We want a first telescope for children of about eight and up, something that stands on a desk or windowsill and shows them the Moon, birds and the ships in the harbour. It's a cheap product, so every part has to earn its place. Plan on 50,000 a year. The box will say "30 x 30", so I want thirty power (27 to 33 is fine) and a clear 30 mm at the front lens. The picture must be the right way up and free of obvious rainbow edges. The whole Moon has to fit with room round it, so give me at least 0.8 degrees of view. It should focus from the stars down to 3 m, with a force of 2 to 8 N, and stay where it's left.

It brings its own stand. With the telescope level, the eyepiece should be 200 to 300 mm above the table. It has to turn all the way round and aim from 20 degrees below level to 55 above. Keep the telescope under 400 mm long at full reach and the whole thing under 250 g. The stand must pack away small enough to go through an 80 mm circle, not counting the telescope and its mount. Set up at full reach, it mustn't fall over on a surface that slopes 10 degrees.

Children are rough. With the stand held, 5 N down on the eyepiece mustn't break anything or make the aim slip. The standing product should take 50 N pressed straight down on the mount. And somebody will yank the eyepiece with the other hand round the telescope: 70 N mustn't pull it apart. It's for indoor use and needn't accept anyone's accessories. How you make it and who supplies what is up to you.

---

## What thirty power demands

Power is the objective's focal length divided by that of everything behind it. With a 230 mm objective, the rear optics must act as a 7.7 mm eyepiece. Focusing at 3 m moves the image back by 230² / (3000 − 230) = 19 mm, so the eyepiece needs at least that much outward travel.

A view of 1.1° also makes small movements visible, so the joints matter as much as the lenses. The worst aiming load is 5 N on the eyepiece at full reach, 211 mm behind the tilt bolt: 1.06 N m. The mount's pivot will sit 13 mm off the turning axis, with the feet on a 127 mm radius, so 50 N pressed on it puts up to 50 × (1/3 + 2/3 × 13/127) = 20 N on one foot. With legs at 30° from upright and no help from table friction, 20 × sin 30° = 10 N acts across that leg.

## Choosing the layout

| Choice | Taken | Alternative | Why it loses |
|---|---|---|---|
| Upright image | lens relay | concave eyepiece | With the eye 10 mm behind it, the view is 30 / (30 × 222 + 900 × 10) rad = 0.11° |
| Objective | 230 mm cemented achromat | single crown lens | Red and blue focus 230 / 64 = 3.6 mm apart; the blur is about a twentieth of the view |
| Focal length | 230 mm | 300 mm | Adds 70 mm to a full reach of 346 mm, over the limit |
| Focus | push-pull drawtube | focusing thread | 19 mm takes over six turns at 3 mm pitch, and needs two threaded pieces |
| Stand | three folding legs | round base | Matching the tripod's 63 mm from centre to tipping edge takes a 127 mm disc, which cannot pass the 80 mm circle |

## Five lenses in two tubes

The objective is an equiconvex crown of 95 mm radius on a flint with a flat back: 1/f = 0.517 × 2/95 − 0.620/95, so f = 230 mm. It is 31.5 mm across, which leaves a narrow rim outside the 30 mm opening.

Two alike acrylic lenses relay its image at 2.05 times. Two more form a 15.8 mm eyepiece: 230 × 2.05 / 15.8 = 29.8x. Tubular rims on these lenses and four plain spacers set all the distances, so nothing is adjusted lens by lens. A 9 mm field stop at the second image gives 9 / 2.05 / 230 rad = 1.1°.

A 30 mm long baffle inside the main tube catches stray light. Its wall leaves a 27.8 mm mouth, which right behind the objective would cut the working beam to about 28.5 mm. So it's glued in 25 mm further down. With the focus at 3 m, the beam for the whole view narrows from 30 mm at the lens to 9 / 2.05 = 4.4 mm at the image, 249 mm behind it. That makes it 30 − 25.6 × 25 / 249 = 27.4 mm at the mouth, and 24.3 mm at the baffle's 25 mm hole. The main tube's end retains the lens in its cell.

## Focus that stays put

The 20 mm drawtube runs through a foam liner with a flocked face. The foam is 3 mm thick in a 2.1 mm gap, squeezed 30%. At an estimated 25 kPa and friction of 0.3, the drag is 0.025 × 494 mm² × 0.3 = 3.7 N. The roughly 37 g drawtube pulls with only 0.33 N at 64°. A bare plastic fit would depend on hundredths of a millimetre to do this. Aged foam may not reach 2 N, so the liner must be longer and its foam held closer in thickness, at some cost: length alone would take the tightest fit to 4.9 × 2 / 1.2 = 8.2 N. Both sizes have to be worked out and tried on aged foam before release. The model doesn't yet include these changes: it still has the present liner.

A stop ring at the drawtube's front also guides it in the main tube. It meets the sleeve's spigot to end the outward travel.

## Tilt without squeezing the tube

The 32 mm tube sits in a ring clamp whose ears straddle the post. An M5 bolt with a 28 mm knob draws the ears onto the post's cheeks. The tube is cemented to one half of the ring and the bridge, so it stays fast when the knob is slack. The other half is dry and free to move.

At 500 N in the bolt, two faces gripping at about 5.3 mm radius hold 2 × 0.3 × 500 × 5.3 = 1.6 N m. That takes about 1 N m on the knob: 0.3 × 500 × 5 = 0.75 N m for its plastic face on the ear, and about 0.25 N m for the thread.

The post leans, putting the bolt 13 mm behind the pan axis. At 64° up and full reach, the eye cap clears a leg by about 10 mm. A central bolt would lose 11 mm of that, and they would touch.

## Pan and legs

The post's ring turns in a greased trough in the hub, held down by a light wave washer. A second washer meets the hub when the head has lifted 0.15 mm. Over 26 mm that limits rocking to about 0.33° as drawn, and to 0.64° if post and hub are each 0.07 mm out.

The legs are 10 × 1 mm aluminium tube, 198 mm long. Under 10 N they bend about 1.3 mm; ABS tube of the same section would bend about 40 mm. Each socket stops on a hub lug when spread. A lock nut slides through one cheek and pinches the lug against the other, so friction keeps a folded leg folded without bending a cheek.

## Making 50,000 a year

| Pieces | Material | Process | What it asks of the shape |
|---|---|---|---|
| Main tube | ABS, white on matt black | co-extruded, sawn, drilled, printed | even wall; no paint in the bore |
| Drawtube, spacers | ABS | extruded, sawn; lead-in turned on drawtube | square ends |
| Cell, baffle, sleeve, stop ring | ABS | moulded along the axis | draft, shoulders facing an open end |
| Eye cap, ring clamp, post, sockets | ABS | moulded with slides | cored thick places |
| Hub | ABS | straight-pull mould, pivot holes drilled | lugs cored from below |
| Knob | ABS | moulded over the bolt's head | hollow back, ribs along the pull |
| Relay and eyepiece lenses | acrylic | moulded on polished inserts | rim takes gate marks |
| Stops | steel | stamped, blackened | flat rings |
| Liner | flocked urethane foam | die-cut strip | adhesive back |
| Legs | aluminium 6063-T6 | sawn, anodised | stock section |
| Feet | TPE | moulded | bore smaller than the leg |

The objective, tilt bolt, screws, nuts and washers are bought.

## Building it

1. Glue the stop ring to the drawtube and load spacers, stops and relay lenses from the rear.
2. Stick the liner in the sleeve and pass it over the drawtube with a fitting cone. Load the eyepiece lenses into the eye cap and glue it on.
3. Snap and cement the ring clamp to the main tube, press in its nut, and glue in the sleeve.
4. Lay a ring of non-fogging adhesive 30 mm down the main tube and push the baffle into it, with a plunger that stops on the tube's end. Put the objective in the cell; glue the cell on with the same adhesive.
5. Glue the legs into their sockets, push on the feet, screw the sockets to the hub and set each hinge by its drag.
6. Grease the hub and fit the post from above, its washers and screw from below.
7. Join clamp and post with the knob's bolt, then check focus and joint drag.

## Verdict against the brief

| Target | Verdict |
|---|---|
| 27 to 33x | Met: 29.8x |
| Clear 30 mm objective | Met: the cell is clear for 30 mm, and the baffle passes the whole beam |
| Upright image | Met by the relay |
| No obvious colour edges | To be tested |
| View of 0.8° | Met: 1.1° |
| Stars to 3 m | Met: 24 mm beyond infinity focus reaches about 2.4 m |
| Focus force 2 to 8 N, stays put | Missed as the foam ages, the rest to be tested: 2.3 to 4.9 N estimated when new; the loosest fit may fall to 1.2 N as foam sets, still enough to hold |
| Eyepiece 200 to 300 mm up | Met: axis at 258 mm |
| All-round pan; −20° to +55° | Met: no pan stop; −44° to +64° |
| Under 400 mm | Met: 346 mm at full reach |
| Under 250 g | Met: 200 g |
| Stand through 80 mm circle | Met: about 72 mm |
| 10° slope | To be tested: at full reach, about 13° estimated with the telescope level and about 12° at 55° up |
| 5 N on eyepiece, stand held | To be tested: 1.6 N m of grip against 1.06, if a child tightens the knob enough, or else it needs a larger knob; the head also rocks by 0.33° to 0.64° under this load, so its lift must be cut and held closer |
| 50 N on mount | To be tested: up to 10 N across one leg, against an estimated 14 N at which the socket yields |
| 70 N pull | To be tested: the smallest glued lap, 628 mm², carries 0.11 MPa |
| 50,000 a year | Not shown yet: the processes suit it, but mould cycles, glue curing and assembly times have to be worked out |
| Cheap | Not costed: pieces, moulds and assembly have to be priced before release |

The low mass and cost leave three weak spots open, and the buyer has still to be asked about them. Standing free, it tips at about 0.7 N on the eyepiece, and at less when fully drawn out; a wider or heavier stand would raise that. The head can rock by about a third of the view, or over half at the worst sizes, until its lift is cut. A leg forced past its stop damages its socket, which needs a stronger hood. It has no solar filter, so a permanent warning never to aim it at the sun must be printed on the main tube, between clamp and sleeve, close to the child's eye; the model doesn't show it yet.

design.py (build123d, millimetres) builds the pieces and their assembly, and ends with product, the parts list, where each made piece names the folder of its shop programs. Its other words: bodies: what moves as one, the first standing still; joins: how the copies of a body hold; joints: a tree, each at 0 in the pose drawn; after: joints that move first; holds_by: the pair that keeps a setting, or hand, or load; lifted: off the floor for this move; stops: copies that meet at the end of a range; order: each copy with the way it comes from, and how far; show: about six seconds of the product at work; comes_out: pulls right out; tube: a soft hose that may be pinched shut; yearly: how many are made in a year; spec: the ratings, loads, sizes and flows of such a product; tolerances: datums, sizes and fits that matter, by piece.

FILE: design.py
"""Tabletop refractor telescope, 30 x 30, with a push-pull drawtube, on a folding tripod."""
from math import acos, atan2, cos, degrees, hypot, radians, sin, sqrt, tan

from build123d import *


PAN, TILT = -52, 4
DRAFT, SEAT_DRAFT, WALL = 1, 0.6, 2
LEAD_IN, LEAD_ANGLE = 0.7, 25  # at the mouths of tight seats
GLUE = 0.2  # play of a glued seat at its tight end
NUT_PLAY = 0.15  # across the flats of a nut's pocket

# Main tube and objective
TUBE_D, TUBE_WALL, TUBE_L, TUBE_REAR = 32, 1, 172.5, -49  # the rear end is measured from the tilt bolt
TUBE_BORE = TUBE_D - 2 * TUBE_WALL
CELL_D, CELL_L, SHADE_L, SHADE_D, APERTURE = 36, 24, 6, 32.5, 30
LENS_D, LENS_EDGE, LENS_R = 31.5, 5.5, 95  # cemented achromat: an equiconvex BK7 crown 4.5 thick on an F2 flint with a flat back
LENS_PLAY, LENS_PROUD = 0.15, 1  # in its seat, and out of it, so that the tube's end reaches the lens
BAFFLE_L, BAFFLE_HOLE, BAFFLE_WALL, BAFFLE_SUNK = 30, 25, 1, 25  # sunk so far into the tube that the 30 mm beam clears it

# Sleeve and drawtube
SLEEVE_L, SLEEVE_D, SLEEVE_END_D, SLEEVE_FLANGE = 35, 30, 24, 2
SPIGOT_L, SPIGOT_BORE, GUIDE_L, GUIDE_BORE = 12, 26, 14, 20.4
LINER_L, LINER_T, LINER_D, LINER_ARC = 8, 3, 24.2, 354  # foam in a groove of LINER_D, squeezed 30% (25 kPa); 0.4 more or less leaves a drag of 2 to 5 N
LINER_LIP = 0.2  # the bead ahead of the liner, which strips off the core
DRAW_D, DRAW_WALL, DRAW_L, DRAW_SHOWN = 20, 1, 160, 62
DRAW_LEAD = 1.5  # length of the cone that leads the drawtube into the liner
RING_D, RING_L, RING_WALL = 29.5, 10, 1.5  # the stop ring also guides the drawtube in the main tube
CAP_L, CAP_WAIST_D, CAP_REAR_D, CAP_FRONT_D, CAP_FLANGE = 40, 23, 26, 25, 3
EYE_HOLE, EYE_DISH_D, CAP_SEAT = 8, 18, 17

# Lens stack: a 2.05x erector and a 15.8 mm eyepiece give 30x; stars are sharp with the drawtube 1.3 mm further out
STACK_D, STACK_BORE, STOP_T, FIELD_HOLE, APERTURE_HOLE = 17.7, 15, 0.5, 9, 5
ERECTOR_R, ERECTOR_T, ERECTOR_L = 21, 4, 7  # biconvex, 22 mm focal length
OCULAR_R, OCULAR_T, OCULAR_D, OCULAR_L, OCULAR_SUNK = 11, 4, 14, 11, 0.5  # plano-convex, 22.4 mm
GATE_FLAT = 0.3  # keeps the gate marks of erectors and baffle off the bores round them
EYEPIECE_GAP, RELAY_GAP, ERECTOR_GAP, FRONT_GAP = 3, 32.5, 12.5, 97  # the four spacers

# Ring clamp and knob, measured from the tilt bolt
AXIS_UP, CLAMP_D, CLAMP_FRONT, CLAMP_REAR, SLIT = 33, 36, 6, -20, 3
WINDOW_W, WINDOW_Z, BRIDGE_W = 8.5, 21, 9
EAR_R, EAR_OUT, EAR_TOP, STEP_TOP, HEEL_Z, JAW_Z = 7.5, 13.2, 11, 14, 20, 7.8
BOSS_D, BOSS_OUT = 12, 14.7
EAR_CORES = ((3.5, 5.8), (-6.5, 0))  # how far forward and how far down the ears are hollow
CLAMP_PLAY, CLAMP_DRAFT, EAR_GAP = 0.1, 0.8, 0.05  # round the tube, and beside the post
PIP_D, PIP_H, PIP_HOLE, PIP_TURN = 3.8, 0.7, 4, 160  # on the near jaw, so far round from the top; it snaps into a hole in the tube
BOLT_D, BOLT_PITCH, BOLT_L, BOLT_AF, BOLT_HEAD, NUT_H, BOLT_HOLE = 5, 0.8, 35, 8, 3.5, 4.7, 5.3  # ISO 4017 M5 bolt, ISO 4032 nut
KNOB_D, KNOB_L, KNOB_NECK, KNOB_CONE, KNOB_RIBS, RIB_H = 28, 15, 2, 6, 48, 0.6
KNOB_HUB_D, BOLT_SUNK = 13, 4
CRUSH, CRUSH_R = 0.3, 0.5  # the ribs that hold the nut: how tight across it, and their radius

# Post, measured from the middle of its plate's underside
PLATE_D, PLATE_RIM, PLATE_T = 48, 2.2, 3.2
POST_W, POST_CROWN, PIVOT = 14, 4, (-13, 30.5)
POST_TOE, POST_KNEE, POST_NECK, POST_BACK = (15.5, 2), (14, 16), (-10, 22), (-15, 2)
TILT_TOP, POST_HEEL, HEAD_POCKET_D, HEAD_WEB = 64, 8, 9, 2.5  # the heel stops the tube short of the legs
POST_WALL, POST_WEB = 1.7, 3
PAN_D, PAN_PLAY, PAN_L, PAN_BOSS_D, PAN_PILOT, PAN_PILOT_TOP = 29, 0.2, 6.5, 7, 2.8, 23.5
PAN_RING_T, PAN_LIFT = 1.5, 0.15  # the washer meets the hub when the head has lifted so far
PAN_SCREW_D, PAN_SCREW_L, PAN_SCREW_HEAD = 3.5, 13, (6.6, 2.9)  # a screw for plastics
WASHER_D, WASHER_HOLE, WASHER_T = 20, 4.3, 1.25
WAVE_D, WAVE_HOLE, WAVE_T, WAVE_FREE, WAVE_GAP = 14, 7.4, 0.5, 1.2, 0.8  # squeezed from its free height into its gap

# Hub and legs; the hub is measured from the level of the hinges
HUB_D, HUB_TOP, HUB_BOTTOM, HINGE_R, LEG_BEARINGS, SPLAY = 33, 13.5, -6, 27.5, (-90, 30, 150), 30
DECK_SUNK, DECK_HOLE, WAVE_SEAT_D, HUB_RIB, HUB_WELL = 1, 7.6, 15.5, 1.8, 21.2
LUG_W, LUG_R, LUG_H, LUG_ROOT = 8, 4, 4.2, 1.5  # LUG_H is its top, LUG_ROOT the flare where it meets the wall
LUG_KNEE, LUG_HEEL = (-3, -4.3), (-8, -5.6)  # its underside, from the screw
LUG_CORE, LUG_CORE_L, LUG_CORE_TOP, EYE_CORE = 2, 7.5, 1.5, 2.8
SOCKET_W, SOCKET_R, SOCKET_RISE, SOCKET_L, SOCKET_CROWN = 14, 8, 2.5, 11.5, 2
HOOD_R, HOOD_Z, CHEEK_PLAY = 5.5, 6.2, 0.3  # the cheek under the screw's head lies on the lug, the other stays clear by CHEEK_PLAY
SOCKET_FLOOR, STUB_L, STUB_BORE = 6.4, 20, 3.6  # the leg stands on the floor, over a hollow stub
SCREW_D, SCREW_L, SCREW_HEAD_D, SCREW_HEAD_H, SCREW_HOLE = 3, 16, 5.6, 2.4, 3.2  # ISO 7045 M3 screw
SHIM_D, SHIM_T, SHIM_SUNK = 7, 0.5, 0.8  # ISO 7089 and DIN 137 M3 washers under its head
NUT_BOSS_D, NUT_BOSS_H = 10, 2
LOCK_AF, LOCK_H, LOCK_COLLAR = 5.5, 4, 1.6  # ISO 10511 M3 nut
LOCK_PLAY = 0.1  # across its flats: it slides through the cheek
LEG_D, LEG_WALL, LEG_L = 10, 1, 198
LEG_BORE = LEG_D - 2 * LEG_WALL
FOOT_L, FOOT_TOP_D, FOOT_D, FOOT_R = 15, 11.8, 13.4, 4
FOOT_SOLE, FOOT_BORE = 3, 9.2  # 85 Shore A, stretched 9% over the leg

LINER_R = (LINER_D + DRAW_D) / 4
CLAMP_MIDDLE = (CLAMP_FRONT + CLAMP_REAR) / 2
PAN_BOSS_L = DECK_SUNK + WALL + WAVE_GAP
SHIM_SEAT, LOCK_SEAT = SOCKET_W / 2 - SHIM_SUNK, LUG_W / 2
FOOT_END = SOCKET_FLOOR + LEG_L + FOOT_SOLE
HINGE_Z = (FOOT_END - FOOT_R) * cos(radians(SPLAY)) + (FOOT_D / 2 - FOOT_R) * sin(radians(SPLAY)) + FOOT_R
ON_BASE = (Align.CENTER, Align.CENTER, Align.MIN)


def lean(length, angle=SEAT_DRAFT):
    """How far a drafted face moves over this length."""
    return length * tan(radians(angle))


def polar(centre, radius, angle):
    return centre[0] + radius * cos(radians(angle)), centre[1] + radius * sin(radians(angle))


def tangent(centre, radius, point, side):
    """The angle on a circle at which a line from the point touches it."""
    dx, dy = point[0] - centre[0], point[1] - centre[1]
    return degrees(atan2(dy, dx) + side * acos(radius / hypot(dx, dy)))


def sag(radius, d):
    return radius - sqrt(radius**2 - (d / 2) ** 2)


def near(shapes, *points):
    """The corner nearest to each point of a sketch."""
    return [shapes.sort_by_distance(point)[0] for point in points]


SLOPE = tangent(PIVOT, EAR_R, POST_KNEE, 1)  # where the post's front runs into its head
HEEL = 90 + TILT_TOP
TILT_LOW = SLOPE - 92  # the clamp's jaws come down on the post's front


def make_ring(d, bore, length):
    with BuildPart() as ring:
        with BuildSketch():
            Circle(d / 2)
            Circle(bore / 2, mode=Mode.SUBTRACT)
        extrude(amount=length)
    return ring.part


def make_main_tube():
    """Co-extruded: a white skin on a matt black core, on which the stop ring slides."""
    with BuildPart() as tube:
        add(make_ring(TUBE_D, TUBE_BORE, TUBE_L))
        # the hole for the clamp's pip
        with BuildSketch(Plane.YZ):
            with Locations((0, CLAMP_MIDDLE - TUBE_REAR)):
                Circle(PIP_HOLE / 2)
        extrude(amount=-TUBE_D, mode=Mode.SUBTRACT)
    return tube.part


def make_drawtube():
    r = DRAW_D / 2
    with BuildPart() as tube:
        with BuildSketch(Plane.XZ):
            Polygon((r - DRAW_WALL, 0), (r - lean(DRAW_LEAD, LEAD_ANGLE), 0), (r, DRAW_LEAD), (r, DRAW_L), (r - DRAW_WALL, DRAW_L), align=None)
        revolve(axis=Axis.Z)
    return tube.part


def make_spacer(length):
    return make_ring(STACK_D, STACK_BORE, length)


def make_stop(hole):
    return make_ring(STACK_D, hole, STOP_T)


def make_leg():
    return make_ring(LEG_D, LEG_BORE, LEG_L)


def make_objective_cell():
    """The lens has a seat of its own; the cell is glued on when its shoulder has closed the lens onto the tube's end."""
    shoulder, front = CELL_L - SHADE_L, CELL_D / 2 - lean(CELL_L)
    seat, lens_seat, back = (TUBE_D + GLUE) / 2, (LENS_D + LENS_PLAY) / 2, shoulder - LENS_EDGE + LENS_PROUD
    with BuildPart() as cell:
        with BuildSketch(Plane.XZ) as section:
            Polygon((seat + lean(back), 0), (CELL_D / 2, 0), (front, CELL_L), (SHADE_D / 2, CELL_L), (APERTURE / 2, shoulder),
                    (lens_seat, shoulder), (lens_seat + lean(shoulder - back, DRAFT), back), (seat, back - LEAD_IN), align=None)
            fillet(section.vertices().group_by(Axis.Y)[-1], 0.75)
        revolve(axis=Axis.Z)
    return cell.part


def make_objective():
    with BuildPart() as lens:
        with BuildSketch(Plane.XZ):
            with BuildLine():
                apex = (0, LENS_EDGE + sag(LENS_R, APERTURE))
                Polyline(apex, (0, 0), (LENS_D / 2, 0), (LENS_D / 2, LENS_EDGE), (APERTURE / 2, LENS_EDGE))
                RadiusArc(apex, (APERTURE / 2, LENS_EDGE), LENS_R)
            make_face()
        revolve(axis=Axis.Z)
    return lens.part


def make_glare_baffle():
    """Its origin is at its mouth; it is glued into the tube where the beam has narrowed enough to clear it."""
    rim = (TUBE_BORE - GLUE) / 2
    floor = rim - lean(BAFFLE_L)
    with BuildPart() as baffle:
        with BuildSketch(Plane.XZ) as section:
            Polygon((BAFFLE_HOLE / 2, -BAFFLE_L), (floor, -BAFFLE_L), (rim, 0), (rim - BAFFLE_WALL, 0),
                    (floor - BAFFLE_WALL, BAFFLE_WALL - BAFFLE_L), (BAFFLE_HOLE / 2, BAFFLE_WALL - BAFFLE_L), align=None)
            chamfer(near(section.vertices(), (floor, -BAFFLE_L)), 0.4)
            fillet(near(section.vertices(), (floor - BAFFLE_WALL, BAFFLE_WALL - BAFFLE_L)), 0.5)
        revolve(axis=Axis.Z)
        split(bisect_by=Plane.YZ.offset(rim - GATE_FLAT), keep=Keep.BOTTOM)
    return baffle.part


def make_sleeve():
    """Its origin is on the face that meets the main tube."""
    spigot, step, slope = (TUBE_BORE - GLUE) / 2, GUIDE_L - SLEEVE_L, lean(LINER_L / 2, DRAFT)
    groove = LINER_D / 2 + slope, step + LINER_L
    with BuildPart() as sleeve:
        with BuildSketch(Plane.XZ) as section:
            Polygon((GUIDE_BORE / 2, -SLEEVE_L), (SLEEVE_END_D / 2, -SLEEVE_L), (SLEEVE_D / 2, -SLEEVE_FLANGE),
                    (TUBE_D / 2, -SLEEVE_FLANGE), (TUBE_D / 2, 0), (spigot, 0), (spigot - lean(SPIGOT_L), SPIGOT_L),
                    (SPIGOT_BORE / 2 + lean(SPIGOT_L, DRAFT), SPIGOT_L), (SPIGOT_BORE / 2, 0),
                    (groove[0] - LINER_LIP, groove[1] + LINER_LIP), groove, (LINER_D / 2 - slope, step),
                    (GUIDE_BORE / 2 + lean(GUIDE_L, DRAFT), step), align=None)
            fillet(near(section.vertices(), (SLEEVE_END_D / 2, -SLEEVE_L), (TUBE_D / 2, -SLEEVE_FLANGE), (SLEEVE_D / 2, -SLEEVE_FLANGE)), 0.45)
            chamfer(near(section.vertices(), (spigot, SPIGOT_L)), 0.4)
        revolve(axis=Axis.Z)
    return sleeve.part


def make_liner():
    """It is drawn at its free thickness, about the middle of the gap between groove and drawtube."""
    with BuildPart() as liner:
        with BuildSketch(Plane.XZ):
            with Locations((LINER_R, 0)):
                Rectangle(LINER_T, LINER_L, align=(Align.CENTER, Align.MIN))
        revolve(axis=Axis.Z, revolution_arc=LINER_ARC)
    return liner.part


def make_stop_ring():
    """Its origin is on the lip that retains the lens stack; the outer rim meets the sleeve."""
    seat, rim, slope = (DRAW_D + GLUE) / 2, RING_D / 2, lean(RING_L)
    with BuildPart() as ring:
        with BuildSketch(Plane.XZ) as section:
            Polygon((STACK_BORE / 2, 0), (seat, 0), (seat + slope, -RING_L), (seat + RING_WALL - slope, -RING_L),
                    (seat + RING_WALL, 0), (rim - RING_WALL, 0), (rim - RING_WALL + slope, -RING_L), (rim, -RING_L),
                    (rim - lean(RING_L + RING_WALL), RING_WALL), (STACK_BORE / 2, RING_WALL), align=None)
            chamfer(near(section.vertices(), (rim, RING_WALL), (seat, -RING_L)), 0.4)
        revolve(axis=Axis.Z)
    return ring.part


def make_eye_cap():
    """It holds the two eyepiece lenses, and is glued on when its floor has closed the stack."""
    seat, cell, step = (DRAW_D + GLUE) / 2, DRAW_D / 2 - DRAW_WALL, CAP_L - CAP_SEAT
    with BuildPart() as cap:
        with BuildSketch(Plane.XZ) as section:
            Polygon((EYE_DISH_D / 2, 0), (CAP_REAR_D / 2, 0), (CAP_REAR_D / 2, CAP_FLANGE), (CAP_WAIST_D / 2, CAP_FLANGE + 1),
                    (CAP_WAIST_D / 2, CAP_L - CAP_FLANGE - 1), (CAP_FRONT_D / 2, CAP_L - CAP_FLANGE), (CAP_FRONT_D / 2, CAP_L),
                    (seat + lean(CAP_SEAT), CAP_L), (seat, step), (cell + lean(step - WALL), step), (cell, WALL),
                    (EYE_HOLE / 2, WALL), (EYE_HOLE / 2, WALL / 2), align=None)
            fillet(near(section.vertices(), (CAP_REAR_D / 2, CAP_FLANGE), (CAP_FRONT_D / 2, CAP_L - CAP_FLANGE)), 1)
            fillet(near(section.vertices(), (CAP_REAR_D / 2, 0)), 0.8)
        revolve(axis=Axis.Z)
    return cap.part


def make_erector_lens():
    """Alike on both sides; its tubular rim centres and spaces it."""
    web, end = ERECTOR_T / 2 - sag(ERECTOR_R, STACK_BORE), ERECTOR_L / 2
    with BuildPart() as lens:
        with BuildSketch(Plane.XZ):
            with BuildLine():
                RadiusArc((0, ERECTOR_T / 2), (STACK_BORE / 2, web), ERECTOR_R)
                Polyline((STACK_BORE / 2, web), (STACK_BORE / 2 + lean(end, DRAFT), end),
                         (STACK_D / 2 - lean(end, DRAFT), end), (STACK_D / 2, 0), (0, 0), (0, ERECTOR_T / 2))
            make_face()
            mirror(about=Plane.XZ)
        revolve(axis=Axis.Z)
        split(bisect_by=Plane.YZ.offset(STACK_D / 2 - GATE_FLAT), keep=Keep.BOTTOM)
    return lens.part


def make_eyepiece_lens():
    """Field lens and eye lens; their long rims meet, with the curved sides facing."""
    apex = (0, OCULAR_SUNK + OCULAR_T)
    web = apex[1] - sag(OCULAR_R, OCULAR_D)
    with BuildPart() as lens:
        with BuildSketch(Plane.XZ):
            with BuildLine():
                RadiusArc(apex, (OCULAR_D / 2, web), OCULAR_R)
                Polyline((OCULAR_D / 2, web), (STACK_BORE / 2, web), (STACK_BORE / 2 + lean(OCULAR_L), OCULAR_L),
                         (STACK_D / 2 - lean(OCULAR_L), OCULAR_L), (STACK_D / 2, OCULAR_SUNK), (STACK_D / 2, 0), (STACK_BORE / 2, 0),
                         (STACK_BORE / 2 - OCULAR_SUNK, OCULAR_SUNK), (0, OCULAR_SUNK), apex)
            make_face()
        revolve(axis=Axis.Z)
    return lens.part


def clamp_side():
    """The clamp's outline along the tilt bolt."""
    back, top = polar((0, 0), EAR_R, tangent((0, 0), EAR_R, (CLAMP_REAR, HEEL_Z), 1)), AXIS_UP + CLAMP_D
    with BuildSketch(Plane.XZ) as side:
        with BuildLine():
            Polyline(back, (CLAMP_REAR, HEEL_Z), (CLAMP_REAR, top), (CLAMP_FRONT, top), (CLAMP_FRONT, STEP_TOP), (EAR_R, EAR_TOP), (EAR_R, 0))
            ThreePointArc((EAR_R, 0), (0, -EAR_R), back)
        make_face()
    return side.sketch


def make_clamp_bore():
    """It is drafted both ways from the middle, and has a lead-in at the rear."""
    r, half = (TUBE_D + CLAMP_PLAY) / 2, CLAMP_FRONT - CLAMP_MIDDLE
    mouth = r + lean(half, CLAMP_DRAFT)
    with BuildPart() as bore:
        with BuildSketch(Plane.XZ):
            with Locations((CLAMP_MIDDLE, AXIS_UP)):
                Polygon((-half, 0), (half, 0), (half, mouth), (0, r), (LEAD_IN - half, mouth), (-half, mouth + lean(LEAD_IN, LEAD_ANGLE)), align=None)
        revolve(axis=Axis((0, 0, AXIS_UP), (1, 0, 0)))
    return bore.part


def make_clamp_pip():
    """Its rear is a ramp for the tube's end; its square front stops the tube from sliding back."""
    with BuildPart() as pip:
        with Locations(Pos(CLAMP_MIDDLE, 0, AXIS_UP) * Rot(PIP_TURN, 0, 0) * Pos(0, 0, (TUBE_D + CLAMP_PLAY) / 2 - PIP_H)):
            Cylinder(PIP_D / 2, WALL, align=ON_BASE)
            Box(PIP_D, PIP_D, WALL, rotation=(0, LEAD_ANGLE, 0), align=(Align.MAX, Align.CENTER, Align.MAX), mode=Mode.SUBTRACT)
    return pip.part


def make_clamp_gap():
    """The slit, and the room for the post."""
    with BuildPart() as gap:
        with BuildSketch(Plane.YZ):
            Rectangle(SLIT, 2 * AXIS_UP)
            Rectangle(POST_W + 2 * EAR_GAP, 2 * JAW_Z)
        extrude(amount=CLAMP_D, both=True, taper=-SEAT_DRAFT)
    return gap.part


def make_clamp_hollows():
    """Jaws and ears are cored from behind."""
    inner, outer, floor = SLIT / 2 + WALL, EAR_OUT - WALL, JAW_Z + WALL
    with BuildPart() as hollows:
        with BuildSketch(Plane.YZ.offset(CLAMP_FRONT - WALL)):
            Polygon((inner, floor), (outer, floor), (outer + 1.5, WINDOW_Z - WALL), (outer - 1, WINDOW_Z - 3), (inner, AXIS_UP - CLAMP_D / 2), align=None)
        extrude(amount=CLAMP_D, dir=(-1, 0, 0), taper=-SEAT_DRAFT)
        for reach, low in EAR_CORES:
            with BuildSketch(Plane.YZ.offset(reach)):
                with Locations((outer - 0.2, low)):
                    Rectangle(WALL, floor + 1 - low, align=(Align.MAX, Align.MIN))
            extrude(amount=CLAMP_D, dir=(-1, 0, 0), taper=-SEAT_DRAFT)
        mirror(about=Plane.XZ)
    return hollows.part

def make_ring_clamp():
    """Its origin is on the tilt bolt, x along the tube. The pip places the tube, which is cemented to the near half and the bridge,
    so that it stays fast when the knob is slack. The far half is left dry: the bolt draws its ear across the slit, onto the post."""
    centre = (0, AXIS_UP)
    flank = polar(centre, CLAMP_D / 2, tangent(centre, CLAMP_D / 2, (EAR_OUT, EAR_TOP), 1))
    with BuildPart() as clamp:
        with BuildSketch(Plane.YZ):
            with Locations(centre):
                Circle(CLAMP_D / 2)
            Polygon((0, -EAR_TOP), (EAR_OUT, -EAR_TOP), (EAR_OUT, EAR_TOP), flank, centre, align=None)
            mirror(about=Plane.YZ)
        extrude(amount=CLAMP_D, both=True)
        extrude(clamp_side(), CLAMP_D, both=True, mode=Mode.INTERSECT)
        fillet([edge for edge in clamp.edges() if edge.bounding_box().size.Z > 0.1], 0.6)
        for side in (1, -1):
            with BuildSketch(Plane.XZ.offset(side * EAR_OUT)):
                Circle(BOSS_D / 2)
            extrude(amount=side * (BOSS_OUT - EAR_OUT))
            # the window that parts the ring into two bands
            with BuildSketch(Plane((CLAMP_MIDDLE, side * BRIDGE_W / 2, WINDOW_Z), x_dir=(-side, 0, 0), z_dir=(0, side, 0))):
                Rectangle(WINDOW_W, CLAMP_D, align=(Align.CENTER, Align.MIN))
            extrude(amount=CLAMP_D / 2, taper=-DRAFT, mode=Mode.SUBTRACT)
        for room in (make_clamp_hollows(), make_clamp_bore(), make_clamp_gap()):
            add(room, mode=Mode.SUBTRACT)
        add(make_clamp_pip())
        with BuildSketch(Plane.XZ):
            Circle(BOLT_HOLE / 2)
        extrude(amount=BOSS_OUT, both=True, mode=Mode.SUBTRACT)
        # pocket for the ISO 4032 M5 nut, with a crush rib on each flat
        with BuildSketch(Plane.XZ.offset(BOSS_OUT)):
            RegularPolygon((BOLT_AF + NUT_PLAY) / 2, 6, major_radius=False)
            with PolarLocations((BOLT_AF - CRUSH) / 2 + CRUSH_R, 6, start_angle=30):
                Circle(CRUSH_R, mode=Mode.SUBTRACT)
        extrude(amount=-NUT_H, mode=Mode.SUBTRACT)
        # the far ear is cored under the knob
        with BuildSketch(Plane.XZ.offset(-BOSS_OUT)):
            Circle(BOLT_AF / 2)
        extrude(amount=NUT_H, taper=DRAFT, mode=Mode.SUBTRACT)
    return clamp.part

def make_tilt_bolt():
    with BuildPart() as bolt:
        with BuildSketch():
            RegularPolygon(BOLT_AF / 2, 6, major_radius=False)
        extrude(amount=BOLT_HEAD)
        Cylinder(BOLT_D / 2, BOLT_L, align=(Align.CENTER, Align.CENTER, Align.MAX))
        chamfer(bolt.edges().sort_by(Axis.Z)[0], 0.6)
    return bolt.part


def make_knob():
    """Moulded over the head of the tilt bolt; its origin is on the face that bears on the ear."""
    root, hub, crown = KNOB_D / 2 - RIB_H, KNOB_HUB_D / 2, BOLT_SUNK + BOLT_HEAD + WALL
    low = root - lean(KNOB_L - KNOB_CONE, DRAFT)
    with BuildPart() as knob:
        for z, r in ((KNOB_CONE, low), (KNOB_L, root)):
            with BuildSketch(Plane.XY.offset(z)):
                Polygon(*[polar((0, 0), r + RIB_H * (k % 4 < 2), (k - 0.5) * 90 / KNOB_RIBS) for k in range(4 * KNOB_RIBS)], align=None)
        loft(ruled=True)
        with BuildSketch(Plane.XZ):
            Polygon((0, 0), (BOSS_D / 2, 0), (BOSS_D / 2, KNOB_NECK), (low - 0.2, KNOB_CONE), (0, KNOB_CONE), align=None)
        revolve(axis=Axis.Z)
        # hollow toward the hand, round a hub that covers the bolt's head
        with BuildSketch(Plane.XZ) as hollow:
            Polygon((hub, KNOB_NECK + WALL + 0.5), (low - WALL, KNOB_CONE + 1.2), (root - WALL, KNOB_L), (0, KNOB_L), (0, crown),
                    (hub - lean(crown, DRAFT), crown), align=None)
            fillet(near(hollow.vertices(), (hub, crown), (low - WALL, KNOB_CONE)), 1)
            fillet(near(hollow.vertices(), (hub, KNOB_NECK + WALL)), 0.6)
        revolve(axis=Axis.Z, mode=Mode.SUBTRACT)
        with Locations((0, 0, BOLT_SUNK)):
            add(make_tilt_bolt(), mode=Mode.SUBTRACT)
    return knob.part


def make_post_hollow():
    """The room inside the post, open below, round the boss of the pan screw."""
    roof, end = polar(PIVOT, EAR_R - WALL - 0.3, SLOPE), PAN_D / 2 - WALL
    under = lambda x: (x, roof[1] - (x - roof[0]) / tan(radians(SLOPE)))
    with BuildPart() as hollow:
        with BuildSketch(Plane.XZ):
            Polygon((-end, 0), (end, 0), under(POST_KNEE[0] - WALL - 0.3), under(PIVOT[0] + HEAD_POCKET_D / 2 + POST_WALL),
                    (POST_NECK[0] + WALL + 0.3, POST_NECK[1]), align=None)
        extrude(amount=POST_W, both=True)
        with BuildSketch():
            RectangleRounded(2 * end, POST_W - 2 * POST_WALL, WALL)
        extrude(amount=PLATE_D, taper=SEAT_DRAFT, mode=Mode.INTERSECT)
        with BuildSketch():
            Rectangle(POST_WEB, POST_W)
        extrude(amount=PLATE_D, taper=-SEAT_DRAFT, mode=Mode.SUBTRACT)
        Cone(PAN_BOSS_D / 2, PAN_BOSS_D / 2 + lean(PLATE_D), PLATE_D, rotation=(0, 0, 90), align=ON_BASE, mode=Mode.SUBTRACT)
    return hollow.part


def make_post():
    """Its origin is under the middle of its plate; x points toward the objective."""
    stop = polar(PIVOT, JAW_Z + lean(SLIT / 2, POST_CROWN), HEEL)
    heel = polar(stop, POST_HEEL, HEEL + 90)
    with BuildPart() as post:
        with BuildSketch(Plane.XZ) as side:
            with BuildLine():
                crown = ThreePointArc(polar(PIVOT, EAR_R, SLOPE), polar(PIVOT, EAR_R, 90), polar(PIVOT, EAR_R, HEEL - 10))
                Polyline(crown @ 1, stop, heel, polar(PIVOT, EAR_R, 250), POST_NECK, POST_BACK, POST_TOE, POST_KNEE, crown @ 0)
            make_face()
        extrude(amount=POST_W / 2, both=True, taper=POST_CROWN)
        cheeks = post.edges().group_by(Axis.Y)
        fillet([edge for edge in cheeks[0] + cheeks[-1] if edge.center().Z > PLATE_T], 0.9)
        with BuildSketch(Plane.XZ) as plate:
            Polygon((0, 0), (PLATE_D / 2, 0), (PLATE_D / 2, PLATE_RIM), (0, PLATE_T), align=None)
            fillet(near(plate.vertices(), (PLATE_D / 2, PLATE_RIM)), 1.2)
            # the ring that turns in the hub, and the boss of the pan screw
            inner = PAN_D / 2 - PAN_RING_T
            Polygon((inner, 0), (inner + lean(PAN_L), -PAN_L), (PAN_D / 2 - lean(PAN_L), -PAN_L), (PAN_D / 2, 0), align=None)
            Polygon((0, 0), (0, -PAN_BOSS_L), (PAN_BOSS_D / 2 - lean(PAN_BOSS_L, DRAFT), -PAN_BOSS_L), (PAN_BOSS_D / 2, 0), align=None)
        revolve(axis=Axis.Z)
        add(make_post_hollow(), mode=Mode.SUBTRACT)
        with Locations((0, 0, -PAN_BOSS_L)):
            Cylinder(PAN_PILOT / 2, PAN_BOSS_L + PAN_PILOT_TOP, align=ON_BASE, mode=Mode.SUBTRACT)
        # the head is cored from both cheeks, so that the ears grip its rim
        for side in (1, -1):
            with BuildSketch(Plane.XZ.offset(side * HEAD_WEB / 2)):
                with Locations(PIVOT):
                    Circle(HEAD_POCKET_D / 2)
                with Locations(polar(PIVOT, HEAD_POCKET_D / 2, HEEL + 45)):
                    SlotCenterToCenter(3, 3.2, rotation=HEEL + 45)
            extrude(amount=side * POST_W / 2, taper=-SEAT_DRAFT, mode=Mode.SUBTRACT)
        with Locations(Plane.XZ.location * Pos(*PIVOT)):
            Cylinder(BOLT_HOLE / 2, POST_W, mode=Mode.SUBTRACT)
    return post.part


def make_hub_lug(drilled):
    """It points along x. Its top stops the spread leg, its underside the folded one."""
    r, half = HUB_D / 2, LUG_W / 2
    with BuildPart() as lug:
        with BuildSketch(Plane.XZ):
            with BuildLine():
                Polyline((HINGE_R, LUG_R), (HINGE_R - 2, LUG_H), (r + LUG_ROOT, LUG_H), (r - WALL, LUG_H + LUG_ROOT), (r - WALL, LUG_HEEL[1]),
                         *[(HINGE_R + x, z) for x, z in (LUG_HEEL, LUG_KNEE)], (HINGE_R, -LUG_R))
                ThreePointArc((HINGE_R, -LUG_R), (HINGE_R + LUG_R, 0), (HINGE_R, LUG_R))
            make_face()
        extrude(amount=LUG_W, both=True)
        with BuildSketch():
            Polygon((r - WALL, -half - LUG_ROOT), (r + LUG_ROOT, -half), (2 * HINGE_R, -half),
                    (2 * HINGE_R, half), (r + LUG_ROOT, half), (r - WALL, half + LUG_ROOT), align=None)
        extrude(amount=2 * LUG_H, both=True, taper=SEAT_DRAFT, mode=Mode.INTERSECT)
        Cylinder(r - WALL / 2, 4 * LUG_H, mode=Mode.SUBTRACT)
        # cored from below by a blade and a pin; the web between them and the nose bear the pinch of cheek and nut
        with BuildSketch(Plane.XY.offset(HUB_BOTTOM)):
            with Locations((r, 0)):
                RectangleRounded(LUG_CORE_L, LUG_CORE, 0.8, align=(Align.MIN, Align.CENTER))
            with Locations((HINGE_R, 0)):
                Circle(EYE_CORE / 2)
        extrude(amount=LUG_CORE_TOP - HUB_BOTTOM, taper=SEAT_DRAFT, mode=Mode.SUBTRACT)
        if drilled:
            with Locations(Plane.XZ.location * Pos(HINGE_R, 0)):
                Hole(SCREW_HOLE / 2)
    return lug.part


def make_hub(drilled=True):
    """Its origin is at the level of the hinges; one lug points along x. The pivot holes are drilled after moulding.
    Its rim and the trough in which the post's ring turns are greased."""
    r, seat, well = HUB_D / 2, (PAN_D + PAN_PLAY) / 2, HUB_WELL / 2
    deck, trough, skirt = HUB_TOP - DECK_SUNK, LUG_H + WALL, HUB_BOTTOM + 1
    under = deck - WALL
    land = under - WAVE_GAP + PAN_LIFT
    with BuildPart() as hub:
        with BuildSketch(Plane.XZ) as section:
            # the outer wall, the trough and the deck, and under it the seat of the wave washer, the land for the pan washer and their well
            Polygon((r - WALL - lean(LUG_H - HUB_BOTTOM, DRAFT), LUG_H), (r - WALL, HUB_BOTTOM), (r + lean(HUB_BOTTOM, DRAFT), HUB_BOTTOM), (r, 0),
                    (r - lean(HUB_TOP, DRAFT), HUB_TOP), (seat, HUB_TOP), (seat - lean(HUB_TOP - trough), trough),
                    (well + HUB_RIB + lean(deck - trough), trough), (well + HUB_RIB, deck), (DECK_HOLE / 2, deck), (DECK_HOLE / 2, under),
                    (WAVE_SEAT_D / 2, under), (WAVE_SEAT_D / 2, land), (well, land), (well + lean(land - skirt), skirt),
                    (well + HUB_RIB, skirt), (well + HUB_RIB + lean(LUG_H - skirt), LUG_H), align=None)
            fillet(near(section.vertices(), (r, HUB_BOTTOM), (well + HUB_RIB, deck)), 1)
        revolve(axis=Axis.Z)
        with PolarLocations(0, len(LEG_BEARINGS)):
            add(make_hub_lug(drilled))
        # two ribs tie each lug to the well's wall
        with BuildSketch(Plane.XY.offset(LUG_H)):
            with PolarLocations(0, len(LEG_BEARINGS)):
                Rectangle(r - WALL + 0.2, LUG_W, align=(Align.MIN, Align.CENTER))
                Rectangle(r, LUG_W - 2 * HUB_RIB, align=(Align.MIN, Align.CENTER), mode=Mode.SUBTRACT)
            Circle(well + HUB_RIB / 2, mode=Mode.SUBTRACT)
        extrude(amount=LUG_H - skirt, dir=(0, 0, -1), taper=SEAT_DRAFT)
    return hub.part


def make_socket_slot():
    """The room for the hub's lug; the hood's slanted land rests on the lug when the leg is spread."""
    touch = polar((0, 0), LUG_H, 90 - SPLAY)
    edge = polar(touch, (HOOD_Z - touch[1]) / sin(radians(SPLAY)), 180 - SPLAY)
    mouth = polar(touch, 2 * SOCKET_R, 180 - SPLAY)
    with BuildPart() as slot:
        with BuildSketch(Plane.XZ) as side:
            Polygon((mouth[0], LUG_HEEL[1]), LUG_HEEL, LUG_KNEE, (HOOD_R, -LUG_H), (HOOD_R, HOOD_Z - lean(SOCKET_R, DRAFT)), edge, mouth, align=None)
            fillet(near(side.vertices(), (HOOD_R, HOOD_Z)), HOOD_R)
        extrude(amount=LUG_W, both=True)
        with BuildSketch(Plane.YZ.offset(HOOD_R)):
            with Locations((-CHEEK_PLAY / 2, 0)):
                Rectangle(LUG_W + CHEEK_PLAY - 2 * lean(HOOD_R - LUG_R), 4 * SOCKET_R)
        extrude(amount=4 * SOCKET_R, dir=(-1, 0, 0), taper=-SEAT_DRAFT, mode=Mode.INTERSECT)
    return slot.part


def make_leg_socket():
    """Its origin is on the hinge screw; the leg leaves along -z, and x points outward."""
    with BuildPart() as socket:
        with BuildSketch(Plane.XZ) as side:
            with Locations((0, SOCKET_RISE)):
                Circle(SOCKET_R)
                Rectangle(2 * SOCKET_R, SOCKET_RISE + SOCKET_L, align=(Align.CENTER, Align.MAX))
            fillet(side.vertices().group_by(Axis.Y)[0], 1.5)
        extrude(amount=SOCKET_W / 2, both=True, taper=SOCKET_CROWN)
        cheeks = socket.edges().group_by(Axis.Y)
        fillet(cheeks[0] + cheeks[-1], 0.7)
        with BuildSketch(Plane.XZ.offset(SOCKET_W / 2)):
            Circle(NUT_BOSS_D / 2)
        extrude(amount=NUT_BOSS_H, taper=25)
        add(make_socket_slot(), mode=Mode.SUBTRACT)
        # the leg is glued both in the bore and over the stub, which share its bending
        with BuildSketch(Plane.XY.offset(-SOCKET_FLOOR)):
            Circle((LEG_D + GLUE) / 2)
        extrude(amount=SOCKET_L - SOCKET_FLOOR, dir=(0, 0, -1), taper=-SEAT_DRAFT, mode=Mode.SUBTRACT)
        with BuildSketch(Plane.XZ) as stub:
            root, tip = (LEG_BORE - GLUE) / 2, -SOCKET_FLOOR - STUB_L
            Polygon((STUB_BORE / 2 + lean(STUB_L), tip), (root - lean(STUB_L), tip), (root, -SOCKET_FLOOR), (STUB_BORE / 2, -SOCKET_FLOOR), align=None)
            chamfer(near(stub.vertices(), (root, tip)), 0.5)
        revolve(axis=Axis.Z)
        with Locations(Plane.XZ):
            Hole(SCREW_HOLE / 2)
        # the ISO 10511 M3 nut passes through its cheek and draws the lug against the other, which has a seat for the washers
        with BuildSketch(Plane.XZ.offset(LOCK_SEAT)):
            RegularPolygon((LOCK_AF + LOCK_PLAY) / 2, 6, major_radius=False)
        extrude(amount=SOCKET_W / 2 + NUT_BOSS_H - LOCK_SEAT, taper=-SEAT_DRAFT, mode=Mode.SUBTRACT)
        with BuildSketch(Plane.XZ.offset(-SHIM_SEAT)):
            Circle(SHIM_D / 2 + 0.2)
        extrude(amount=-SHIM_SUNK, mode=Mode.SUBTRACT)
    return socket.part


def make_foot():
    with BuildPart() as foot:
        with BuildSketch(Plane.XZ) as section:
            with BuildLine():
                Polyline((FOOT_D / 2, FOOT_R), (FOOT_TOP_D / 2, FOOT_L), (FOOT_BORE / 2, FOOT_L), (FOOT_BORE / 2, FOOT_SOLE),
                         (0, FOOT_SOLE), (0, 0), (FOOT_D / 2 - FOOT_R, 0))
                RadiusArc((FOOT_D / 2, FOOT_R), (FOOT_D / 2 - FOOT_R, 0), FOOT_R)
            make_face()
            chamfer(near(section.vertices(), (FOOT_BORE / 2, FOOT_L)), 0.5)
        revolve(axis=Axis.Z)
    return foot.part


def make_screw(d, length, head_d, head_h):
    """Pan head with a cross recess."""
    with BuildPart() as screw:
        Cylinder(head_d / 2, head_h, align=ON_BASE)
        fillet(screw.edges().sort_by(Axis.Z)[-1], head_h / 2)
        Cylinder(d / 2, length, align=(Align.CENTER, Align.CENTER, Align.MAX))
        with BuildSketch(Plane.XY.offset(head_h)):
            Rectangle(d, d / 4)
            Rectangle(d / 4, d)
        extrude(amount=-head_h / 2, mode=Mode.SUBTRACT)
    return screw.part


def make_nut(d, flats, height, collar=0):
    with BuildPart() as nut:
        with BuildSketch():
            RegularPolygon(flats / 2, 6, major_radius=False)
        extrude(amount=height - collar)
        if collar:
            Cylinder(flats / 2 - 0.15, height, align=ON_BASE)
            fillet(nut.edges().sort_by(Axis.Z)[-1], 0.5)
        Hole(d / 2)
    return nut.part


# Frames: the tripod's head, the tube (about the tilt bolt), the line of sight, and each leg (about its screw)
HEAD = Pos(0, 0, HINGE_Z + HUB_TOP) * Rot(0, 0, PAN)
TUBE = HEAD * Pos(PIVOT[0], 0, PIVOT[1]) * Rot(0, -TILT, 0)
SIGHT = TUBE * Pos(0, 0, AXIS_UP) * Rot(0, 90, 0)
KNOB = TUBE * Pos(0, BOSS_OUT, 0) * Rot(-90, 0, 0)
LEGS = [Rot(0, 0, bearing) * Pos(HINGE_R, 0, HINGE_Z) * Rot(0, -SPLAY, 0) for bearing in LEG_BEARINGS]

# Places along the line of sight
TUBE_FRONT = TUBE_REAR + TUBE_L
CAP_AT = TUBE_REAR - SLEEVE_L - DRAW_SHOWN - CAP_L
EYE_LENS_AT = CAP_AT + WALL
FIELD_LENS_AT = EYE_LENS_AT + 2 * OCULAR_L
REAR_STOP_AT = FIELD_LENS_AT + EYEPIECE_GAP
MID_STOP_AT = REAR_STOP_AT + STOP_T + RELAY_GAP + ERECTOR_L
FRONT_STOP_AT = MID_STOP_AT + STOP_T + ERECTOR_L + ERECTOR_GAP
LIP_AT = FRONT_STOP_AT + STOP_T + FRONT_GAP
PULL_OUT = LIP_AT - RING_L - TUBE_REAR - SPIGOT_L


def sight(place):
    return SIGHT * Pos(0, 0, place)


def at(frame, *point):
    return list((frame * Pos(*point)).position)


def way(frame, *direction):
    return list((frame * Pos(*direction)).position - frame.position)


if __name__ == "__main__":
    socket, leg, foot = make_leg_socket(), make_leg(), make_foot()
    erector, ocular, field_stop = make_erector_lens(), make_eyepiece_lens(), make_stop(FIELD_HOLE)
    hinge_screw, hinge_nut = make_screw(SCREW_D, SCREW_L, SCREW_HEAD_D, SCREW_HEAD_H), make_nut(SCREW_D, LOCK_AF, LOCK_H, LOCK_COLLAR)
    shim = make_ring(SHIM_D, SCREW_HOLE, SHIM_T)

    assembly = Compound(children=[
        Pos(0, 0, HINGE_Z) * Rot(0, 0, LEG_BEARINGS[0]) * make_hub(),  # Hub-1
        *[place * socket for place in LEGS],  # Leg socket
        *[place * Pos(0, 0, -SOCKET_FLOOR - LEG_L) * leg for place in LEGS],  # Leg
        *[place * Pos(0, 0, -FOOT_END) * foot for place in LEGS],  # Foot
        *[place * Pos(0, SHIM_SEAT, 0) * Rot(-90, 0, 0) * shim for place in LEGS],  # Hinge washer
        *[place * Pos(0, SHIM_SEAT + SHIM_T, 0) * Rot(-90, 0, 0) * shim for place in LEGS],  # Hinge spring washer
        *[place * Pos(0, SHIM_SEAT + 2 * SHIM_T, 0) * Rot(-90, 0, 0) * hinge_screw for place in LEGS],  # Hinge screw
        *[place * Pos(0, -LOCK_SEAT, 0) * Rot(90, 0, 0) * hinge_nut for place in LEGS],  # Hinge nut
        HEAD * make_post(),  # Post-1
        HEAD * Pos(0, 0, -PAN_BOSS_L) * make_ring(WAVE_D, WAVE_HOLE, WAVE_T),  # Wave washer-1
        HEAD * Pos(0, 0, -PAN_BOSS_L - WASHER_T) * make_ring(WASHER_D, WASHER_HOLE, WASHER_T),  # Pan washer-1
        HEAD * Pos(0, 0, -PAN_BOSS_L - WASHER_T) * Rot(180, 0, 0) * make_screw(PAN_SCREW_D, PAN_SCREW_L, *PAN_SCREW_HEAD),  # Pan screw-1
        TUBE * make_ring_clamp(),  # Ring clamp-1
        TUBE * Pos(0, NUT_H - BOSS_OUT, 0) * Rot(90, 0, 0) * make_nut(BOLT_D, BOLT_AF, NUT_H),  # Tilt nut-1
        KNOB * make_knob(),  # Knob-1
        KNOB * Pos(0, 0, BOLT_SUNK) * make_tilt_bolt(),  # Tilt bolt-1
        sight(TUBE_REAR) * Rot(0, 0, PIP_TURN) * make_main_tube(),  # Main tube-1
        sight(TUBE_FRONT - BAFFLE_SUNK) * make_glare_baffle(),  # Glare baffle-1
        sight(TUBE_FRONT) * make_objective(),  # Objective-1
        sight(TUBE_FRONT + LENS_EDGE + SHADE_L - CELL_L) * make_objective_cell(),  # Objective cell-1
        sight(TUBE_REAR) * make_sleeve(),  # Sleeve-1
        sight(TUBE_REAR - SLEEVE_L + GUIDE_L) * make_liner(),  # Liner-1
        sight(LIP_AT - DRAW_L) * make_drawtube(),  # Drawtube-1
        sight(LIP_AT) * make_stop_ring(),  # Stop ring-1
        sight(LIP_AT - FRONT_GAP) * make_spacer(FRONT_GAP),  # Front spacer-1
        sight(FRONT_STOP_AT) * field_stop,  # Field stop-1
        sight(FRONT_STOP_AT - ERECTOR_GAP) * make_spacer(ERECTOR_GAP),  # Erector spacer-1
        sight(MID_STOP_AT + STOP_T + ERECTOR_L / 2) * erector,  # Erector lens-1
        sight(MID_STOP_AT) * make_stop(APERTURE_HOLE),  # Aperture stop-1
        sight(MID_STOP_AT - ERECTOR_L / 2) * erector,  # Erector lens-2
        sight(REAR_STOP_AT + STOP_T) * make_spacer(RELAY_GAP),  # Relay spacer-1
        sight(REAR_STOP_AT) * field_stop,  # Field stop-2
        sight(FIELD_LENS_AT) * make_spacer(EYEPIECE_GAP),  # Eyepiece spacer-1
        sight(FIELD_LENS_AT) * Rot(180, 0, 0) * ocular,  # Eyepiece lens-1
        sight(EYE_LENS_AT) * ocular,  # Eyepiece lens-2
        sight(CAP_AT) * make_eye_cap(),  # Eye cap-1
    ])


def made(name, material="ABS", finish="black plastic", **more):
    return {name: {"folder": name.lower().replace(" ", "_"), "material": material, "finish": finish, **more}}


def put(copy, direction, travel):
    return {"put": [copy], "from": direction, "travel": travel}


FORE, AFT, UP, DOWN = way(TUBE, 1, 0, 0), way(TUBE, -1, 0, 0), [0, 0, 1], [0, 0, -1]
FAR, NEAR = way(TUBE, 0, 1, 0), way(TUBE, 0, -1, 0)
STACK = ["Front spacer-1", "Field stop-1", "Erector spacer-1", "Erector lens-1", "Aperture stop-1", "Erector lens-2",
         "Relay spacer-1", "Field stop-2", "Eyepiece spacer-1"]
MOUNT = "#2e2c2b plastic"

product = {
    "name": "Tabletop refractor telescope 30 x 30",
    "yearly": 50000,

    "pieces": {
        **made("Main tube", finish="white plastic", inside="black plastic"), **made("Drawtube", finish="white plastic"),
        **made("Objective cell"), **made("Glare baffle"), **made("Sleeve"), **made("Stop ring"), **made("Eye cap"),
        **made("Front spacer"), **made("Erector spacer"), **made("Relay spacer"), **made("Eyepiece spacer"),
        **made("Erector lens", "acrylic", "clear"), **made("Eyepiece lens", "acrylic", "clear"),
        **made("Field stop", "steel DC01", "blackened steel"), **made("Aperture stop", "steel DC01", "blackened steel"),
        # microcellular urethane of low set, sold with adhesive on its back and a flocked face, on which the drawtube slides
        **made("Liner", "foam", "black felt"),
        **made("Ring clamp", finish=MOUNT), **made("Knob"), **made("Post", finish=MOUNT), **made("Hub", finish=MOUNT), **made("Leg socket", finish=MOUNT),
        **made("Leg", "aluminium 6063-T6", "black anodised"), **made("Foot", "TPE", "black rubber"),
        "Objective": {"bought": "coated cemented achromat lens 31.5 mm, focal length 230 mm", "material": "glass", "finish": "clear #40286a glass", "grams": 14},
        "Tilt bolt": {"bought": f"ISO4017 M{BOLT_D}x{BOLT_L}", "finish": "blackened steel"},
        "Tilt nut": {"bought": f"ISO4032 M{BOLT_D}", "finish": "blackened steel"},
        # tightened until the leg swings with 0.15 N m (100 N on the lug); the spring washer, then just flat, follows creep and wear
        "Hinge screw": {"bought": f"ISO7045 M{SCREW_D}x{SCREW_L}", "finish": "blackened steel"},
        "Hinge nut": {"bought": f"ISO10511 M{SCREW_D}"},
        "Hinge washer": {"bought": f"ISO7089 M{SCREW_D}", "finish": "blackened steel"},
        "Hinge spring washer": {"bought": f"DIN137 M{SCREW_D}", "finish": "blackened steel"},
        "Pan screw": {"bought": f"TAPPING {PAN_SCREW_D}x{PAN_SCREW_L}"},
        "Pan washer": {"bought": f"penny washer {WASHER_HOLE} x {WASHER_D} x {WASHER_T}", "material": "steel", "finish": "zinc steel"},
        # it is 0.2 thick and bowed, and drawn as a flat ring
        "Wave washer": {"bought": f"wave washer, one wave, {WAVE_HOLE} x {WAVE_D} x 0.2, free height {WAVE_FREE}, 6 N at {WAVE_GAP}", "material": "spring steel",
                        "finish": "blackened steel", "grams": 0.2},
    },
    "bodies": {
        "hub": ["Hub-1"],
        **{f"leg {n}": [f"{piece}-{n}" for piece in ("Leg socket", "Leg", "Foot", "Hinge washer", "Hinge spring washer", "Hinge screw", "Hinge nut")] for n in (1, 2, 3)},
        "post": ["Post-1", "Pan screw-1", "Pan washer-1", "Wave washer-1"],
        "tube": ["Ring clamp-1", "Tilt nut-1", "Main tube-1", "Glare baffle-1", "Objective-1", "Objective cell-1", "Sleeve-1", "Liner-1"],
        "knob": ["Knob-1", "Tilt bolt-1"],
        "drawtube": ["Drawtube-1", "Stop ring-1", *STACK, "Eyepiece lens-1", "Eyepiece lens-2", "Eye cap-1"],
    },
    "joins": [
        *[[f"Leg-{n}", f"Leg socket-{n}", "glue"] for n in (1, 2, 3)],  # toughened acrylic
        *[[f"Leg-{n}", f"Foot-{n}", "press"] for n in (1, 2, 3)],
        ["Tilt nut-1", "Ring clamp-1", "press"], ["Knob-1", "Tilt bolt-1", "overmould"],
        *[[piece, "Main tube-1", "glue"] for piece in ("Objective cell-1", "Glare baffle-1", "Ring clamp-1", "Sleeve-1")],
        ["Ring clamp-1", "Main tube-1", "snap"], ["Liner-1", "Sleeve-1", "glue"],
        ["Stop ring-1", "Drawtube-1", "glue"], ["Eye cap-1", "Drawtube-1", "glue"],
    ],
    "joints": [
        {"name": "pan", "type": "hinge", "on": "hub", "moves": "post", "at": at(HEAD, 0, 0, 0), "axis": UP, "holds_by": ["Wave washer-1", "Hub-1"]},
        {"name": "tilt", "type": "hinge", "on": "post", "moves": "tube", "at": at(TUBE, 0, 0, 0), "axis": NEAR,
         "range": [TILT_LOW - TILT, TILT_TOP - TILT], "after": {"slacken": 90}, "holds_by": ["Ring clamp-1", "Post-1"]},
        {"name": "slacken", "type": "screw", "on": "tube", "moves": "knob", "at": at(KNOB, 0, 0, 0), "axis": FAR, "pitch": BOLT_PITCH, "range": [0, 8 * 360], "comes_out": True},
        {"name": "focus", "type": "turn-slide", "on": "tube", "moves": "drawtube", "at": at(SIGHT, 0, 0, TUBE_REAR), "axis": AFT,
         "range": {"slide": [-DRAW_SHOWN, PULL_OUT]}, "holds_by": ["Liner-1", "Drawtube-1"]},
        *[{"name": f"fold {n}", "type": "hinge", "on": "hub", "moves": f"leg {n}", "at": at(place, 0, 0, 0), "axis": way(place, 0, 1, 0),
           "range": [0, SPLAY], "lifted": True, "holds_by": [f"Leg socket-{n}", "Hub-1"]} for n, place in enumerate(LEGS, 1)],
    ],
    "stops": [
        {"joint": "tilt", "at": TILT_LOW - TILT, "between": ["Ring clamp-1", "Post-1"]},
        {"joint": "tilt", "at": TILT_TOP - TILT, "between": ["Ring clamp-1", "Post-1"]},
        {"joint": "focus.slide", "at": -DRAW_SHOWN, "between": ["Eye cap-1", "Sleeve-1"]},
        {"joint": "focus.slide", "at": PULL_OUT, "between": ["Stop ring-1", "Sleeve-1"]},
        *[{"joint": f"fold {n}", "at": end, "between": [f"Leg socket-{n}", "Hub-1"]} for n in (1, 2, 3) for end in (0, SPLAY)],
    ],
    "order": [
        {"put": ["Hub-1"]},
        *[step for n, place in enumerate(LEGS, 1) for step in (
            {"group": f"leg {n}", "steps": [{"put": [f"Leg socket-{n}"]}, put(f"Leg-{n}", way(place, 0, 0, -1), 25), put(f"Foot-{n}", way(place, 0, 0, -1), 16)]},
            put(f"@leg {n}", way(place * Rot(0, SPLAY, 0), 1, 0, 0), 20),
            put(f"Hinge nut-{n}", way(place, 0, -1, 0), 8),
            *[put(f"Hinge {piece}-{n}", way(place, 0, 1, 0), 22) for piece in ("washer", "spring washer", "screw")])],
        put("Post-1", UP, 15), put("Wave washer-1", DOWN, 25), put("Pan washer-1", DOWN, 25), put("Pan screw-1", DOWN, 30),
        {"group": "sleeve", "steps": [{"put": ["Sleeve-1"]}, put("Liner-1", FORE, 45)]},
        {"group": "eyepiece", "steps": [{"put": ["Eye cap-1"]}, put("Eyepiece lens-2", FORE, 45), put("Eyepiece lens-1", FORE, 35)]},
        # a fitting cone on the drawtube's end opens the liner as the sleeve goes on
        {"group": "drawtube", "steps": [{"put": ["Drawtube-1"]}, put("Stop ring-1", FORE, 15), *[put(piece, AFT, DRAW_L + 5) for piece in STACK],
                                        put("@sleeve", AFT, 130), put("@eyepiece", AFT, 25)]},
        {"group": "objective", "steps": [{"put": ["Objective cell-1"]}, put("Objective-1", AFT, 25)]},
        {"group": "telescope", "steps": [{"put": ["Main tube-1"]}, put("Ring clamp-1", FORE, 150), put("Tilt nut-1", NEAR, 10), put("@drawtube", AFT, 55),
                                         put("Glare baffle-1", FORE, 60), put("@objective", FORE, 35)]},
        put("@telescope", way(TUBE, 0, 0, 1), 25),
        # the knob is not put on the bolt but moulded over it
        {"group": "knob", "steps": [{"put": ["Tilt bolt-1"]}, put("Knob-1", FAR, 15)]},
        put("@knob", FAR, 40),
    ],
    "tolerances": {  # these two sizes set the head's lift
        "Post": {"datums": [[PAN_D / 2 + 1, 0, 0]], "features": [{"at": [PAN_BOSS_D / 2 - 1, 0, -PAN_BOSS_L], "place": 0.07}]},
        "Hub": {"datums": [[PAN_D / 2 + 1, 0, HUB_TOP]], "features": [{"at": [WASHER_D / 2 - 1, 0, HUB_TOP - PAN_BOSS_L + PAN_LIFT], "place": 0.07}]},
    },
    "spec": {
        "grams": 200, "use": "toy, indoors", "drop_mm": 900,
        # loads that the pieces bear with the tripod held in the hand; standing free, it tips at 0.7 N on the eye cap
        "loads": [{"on": "Eye cap-1", "newtons": 5, "way": DOWN}, {"on": "Post-1", "newtons": 50, "way": DOWN},
                  {"joint": "focus.slide", "newtons": 70}, {"joint": "tilt", "newton_metres": 0.3}],
    },
    "show": [
        {"move": {"slacken": 180}, "seconds": 0.6}, {"move": {"tilt": 50, "pan": 50}, "seconds": 1.5}, {"move": {"slacken": 0}, "seconds": 0.5},
        {"move": {"focus.slide": -30}, "seconds": 0.8}, {"move": {"focus.slide": 20}, "seconds": 0.9},
        {"move": {"slacken": 180}, "seconds": 0.4}, {"move": {"tilt": 0, "pan": 0, "focus.slide": 0}, "seconds": 1.3}, {"move": {"slacken": 0}, "seconds": 0.4},
    ],
}
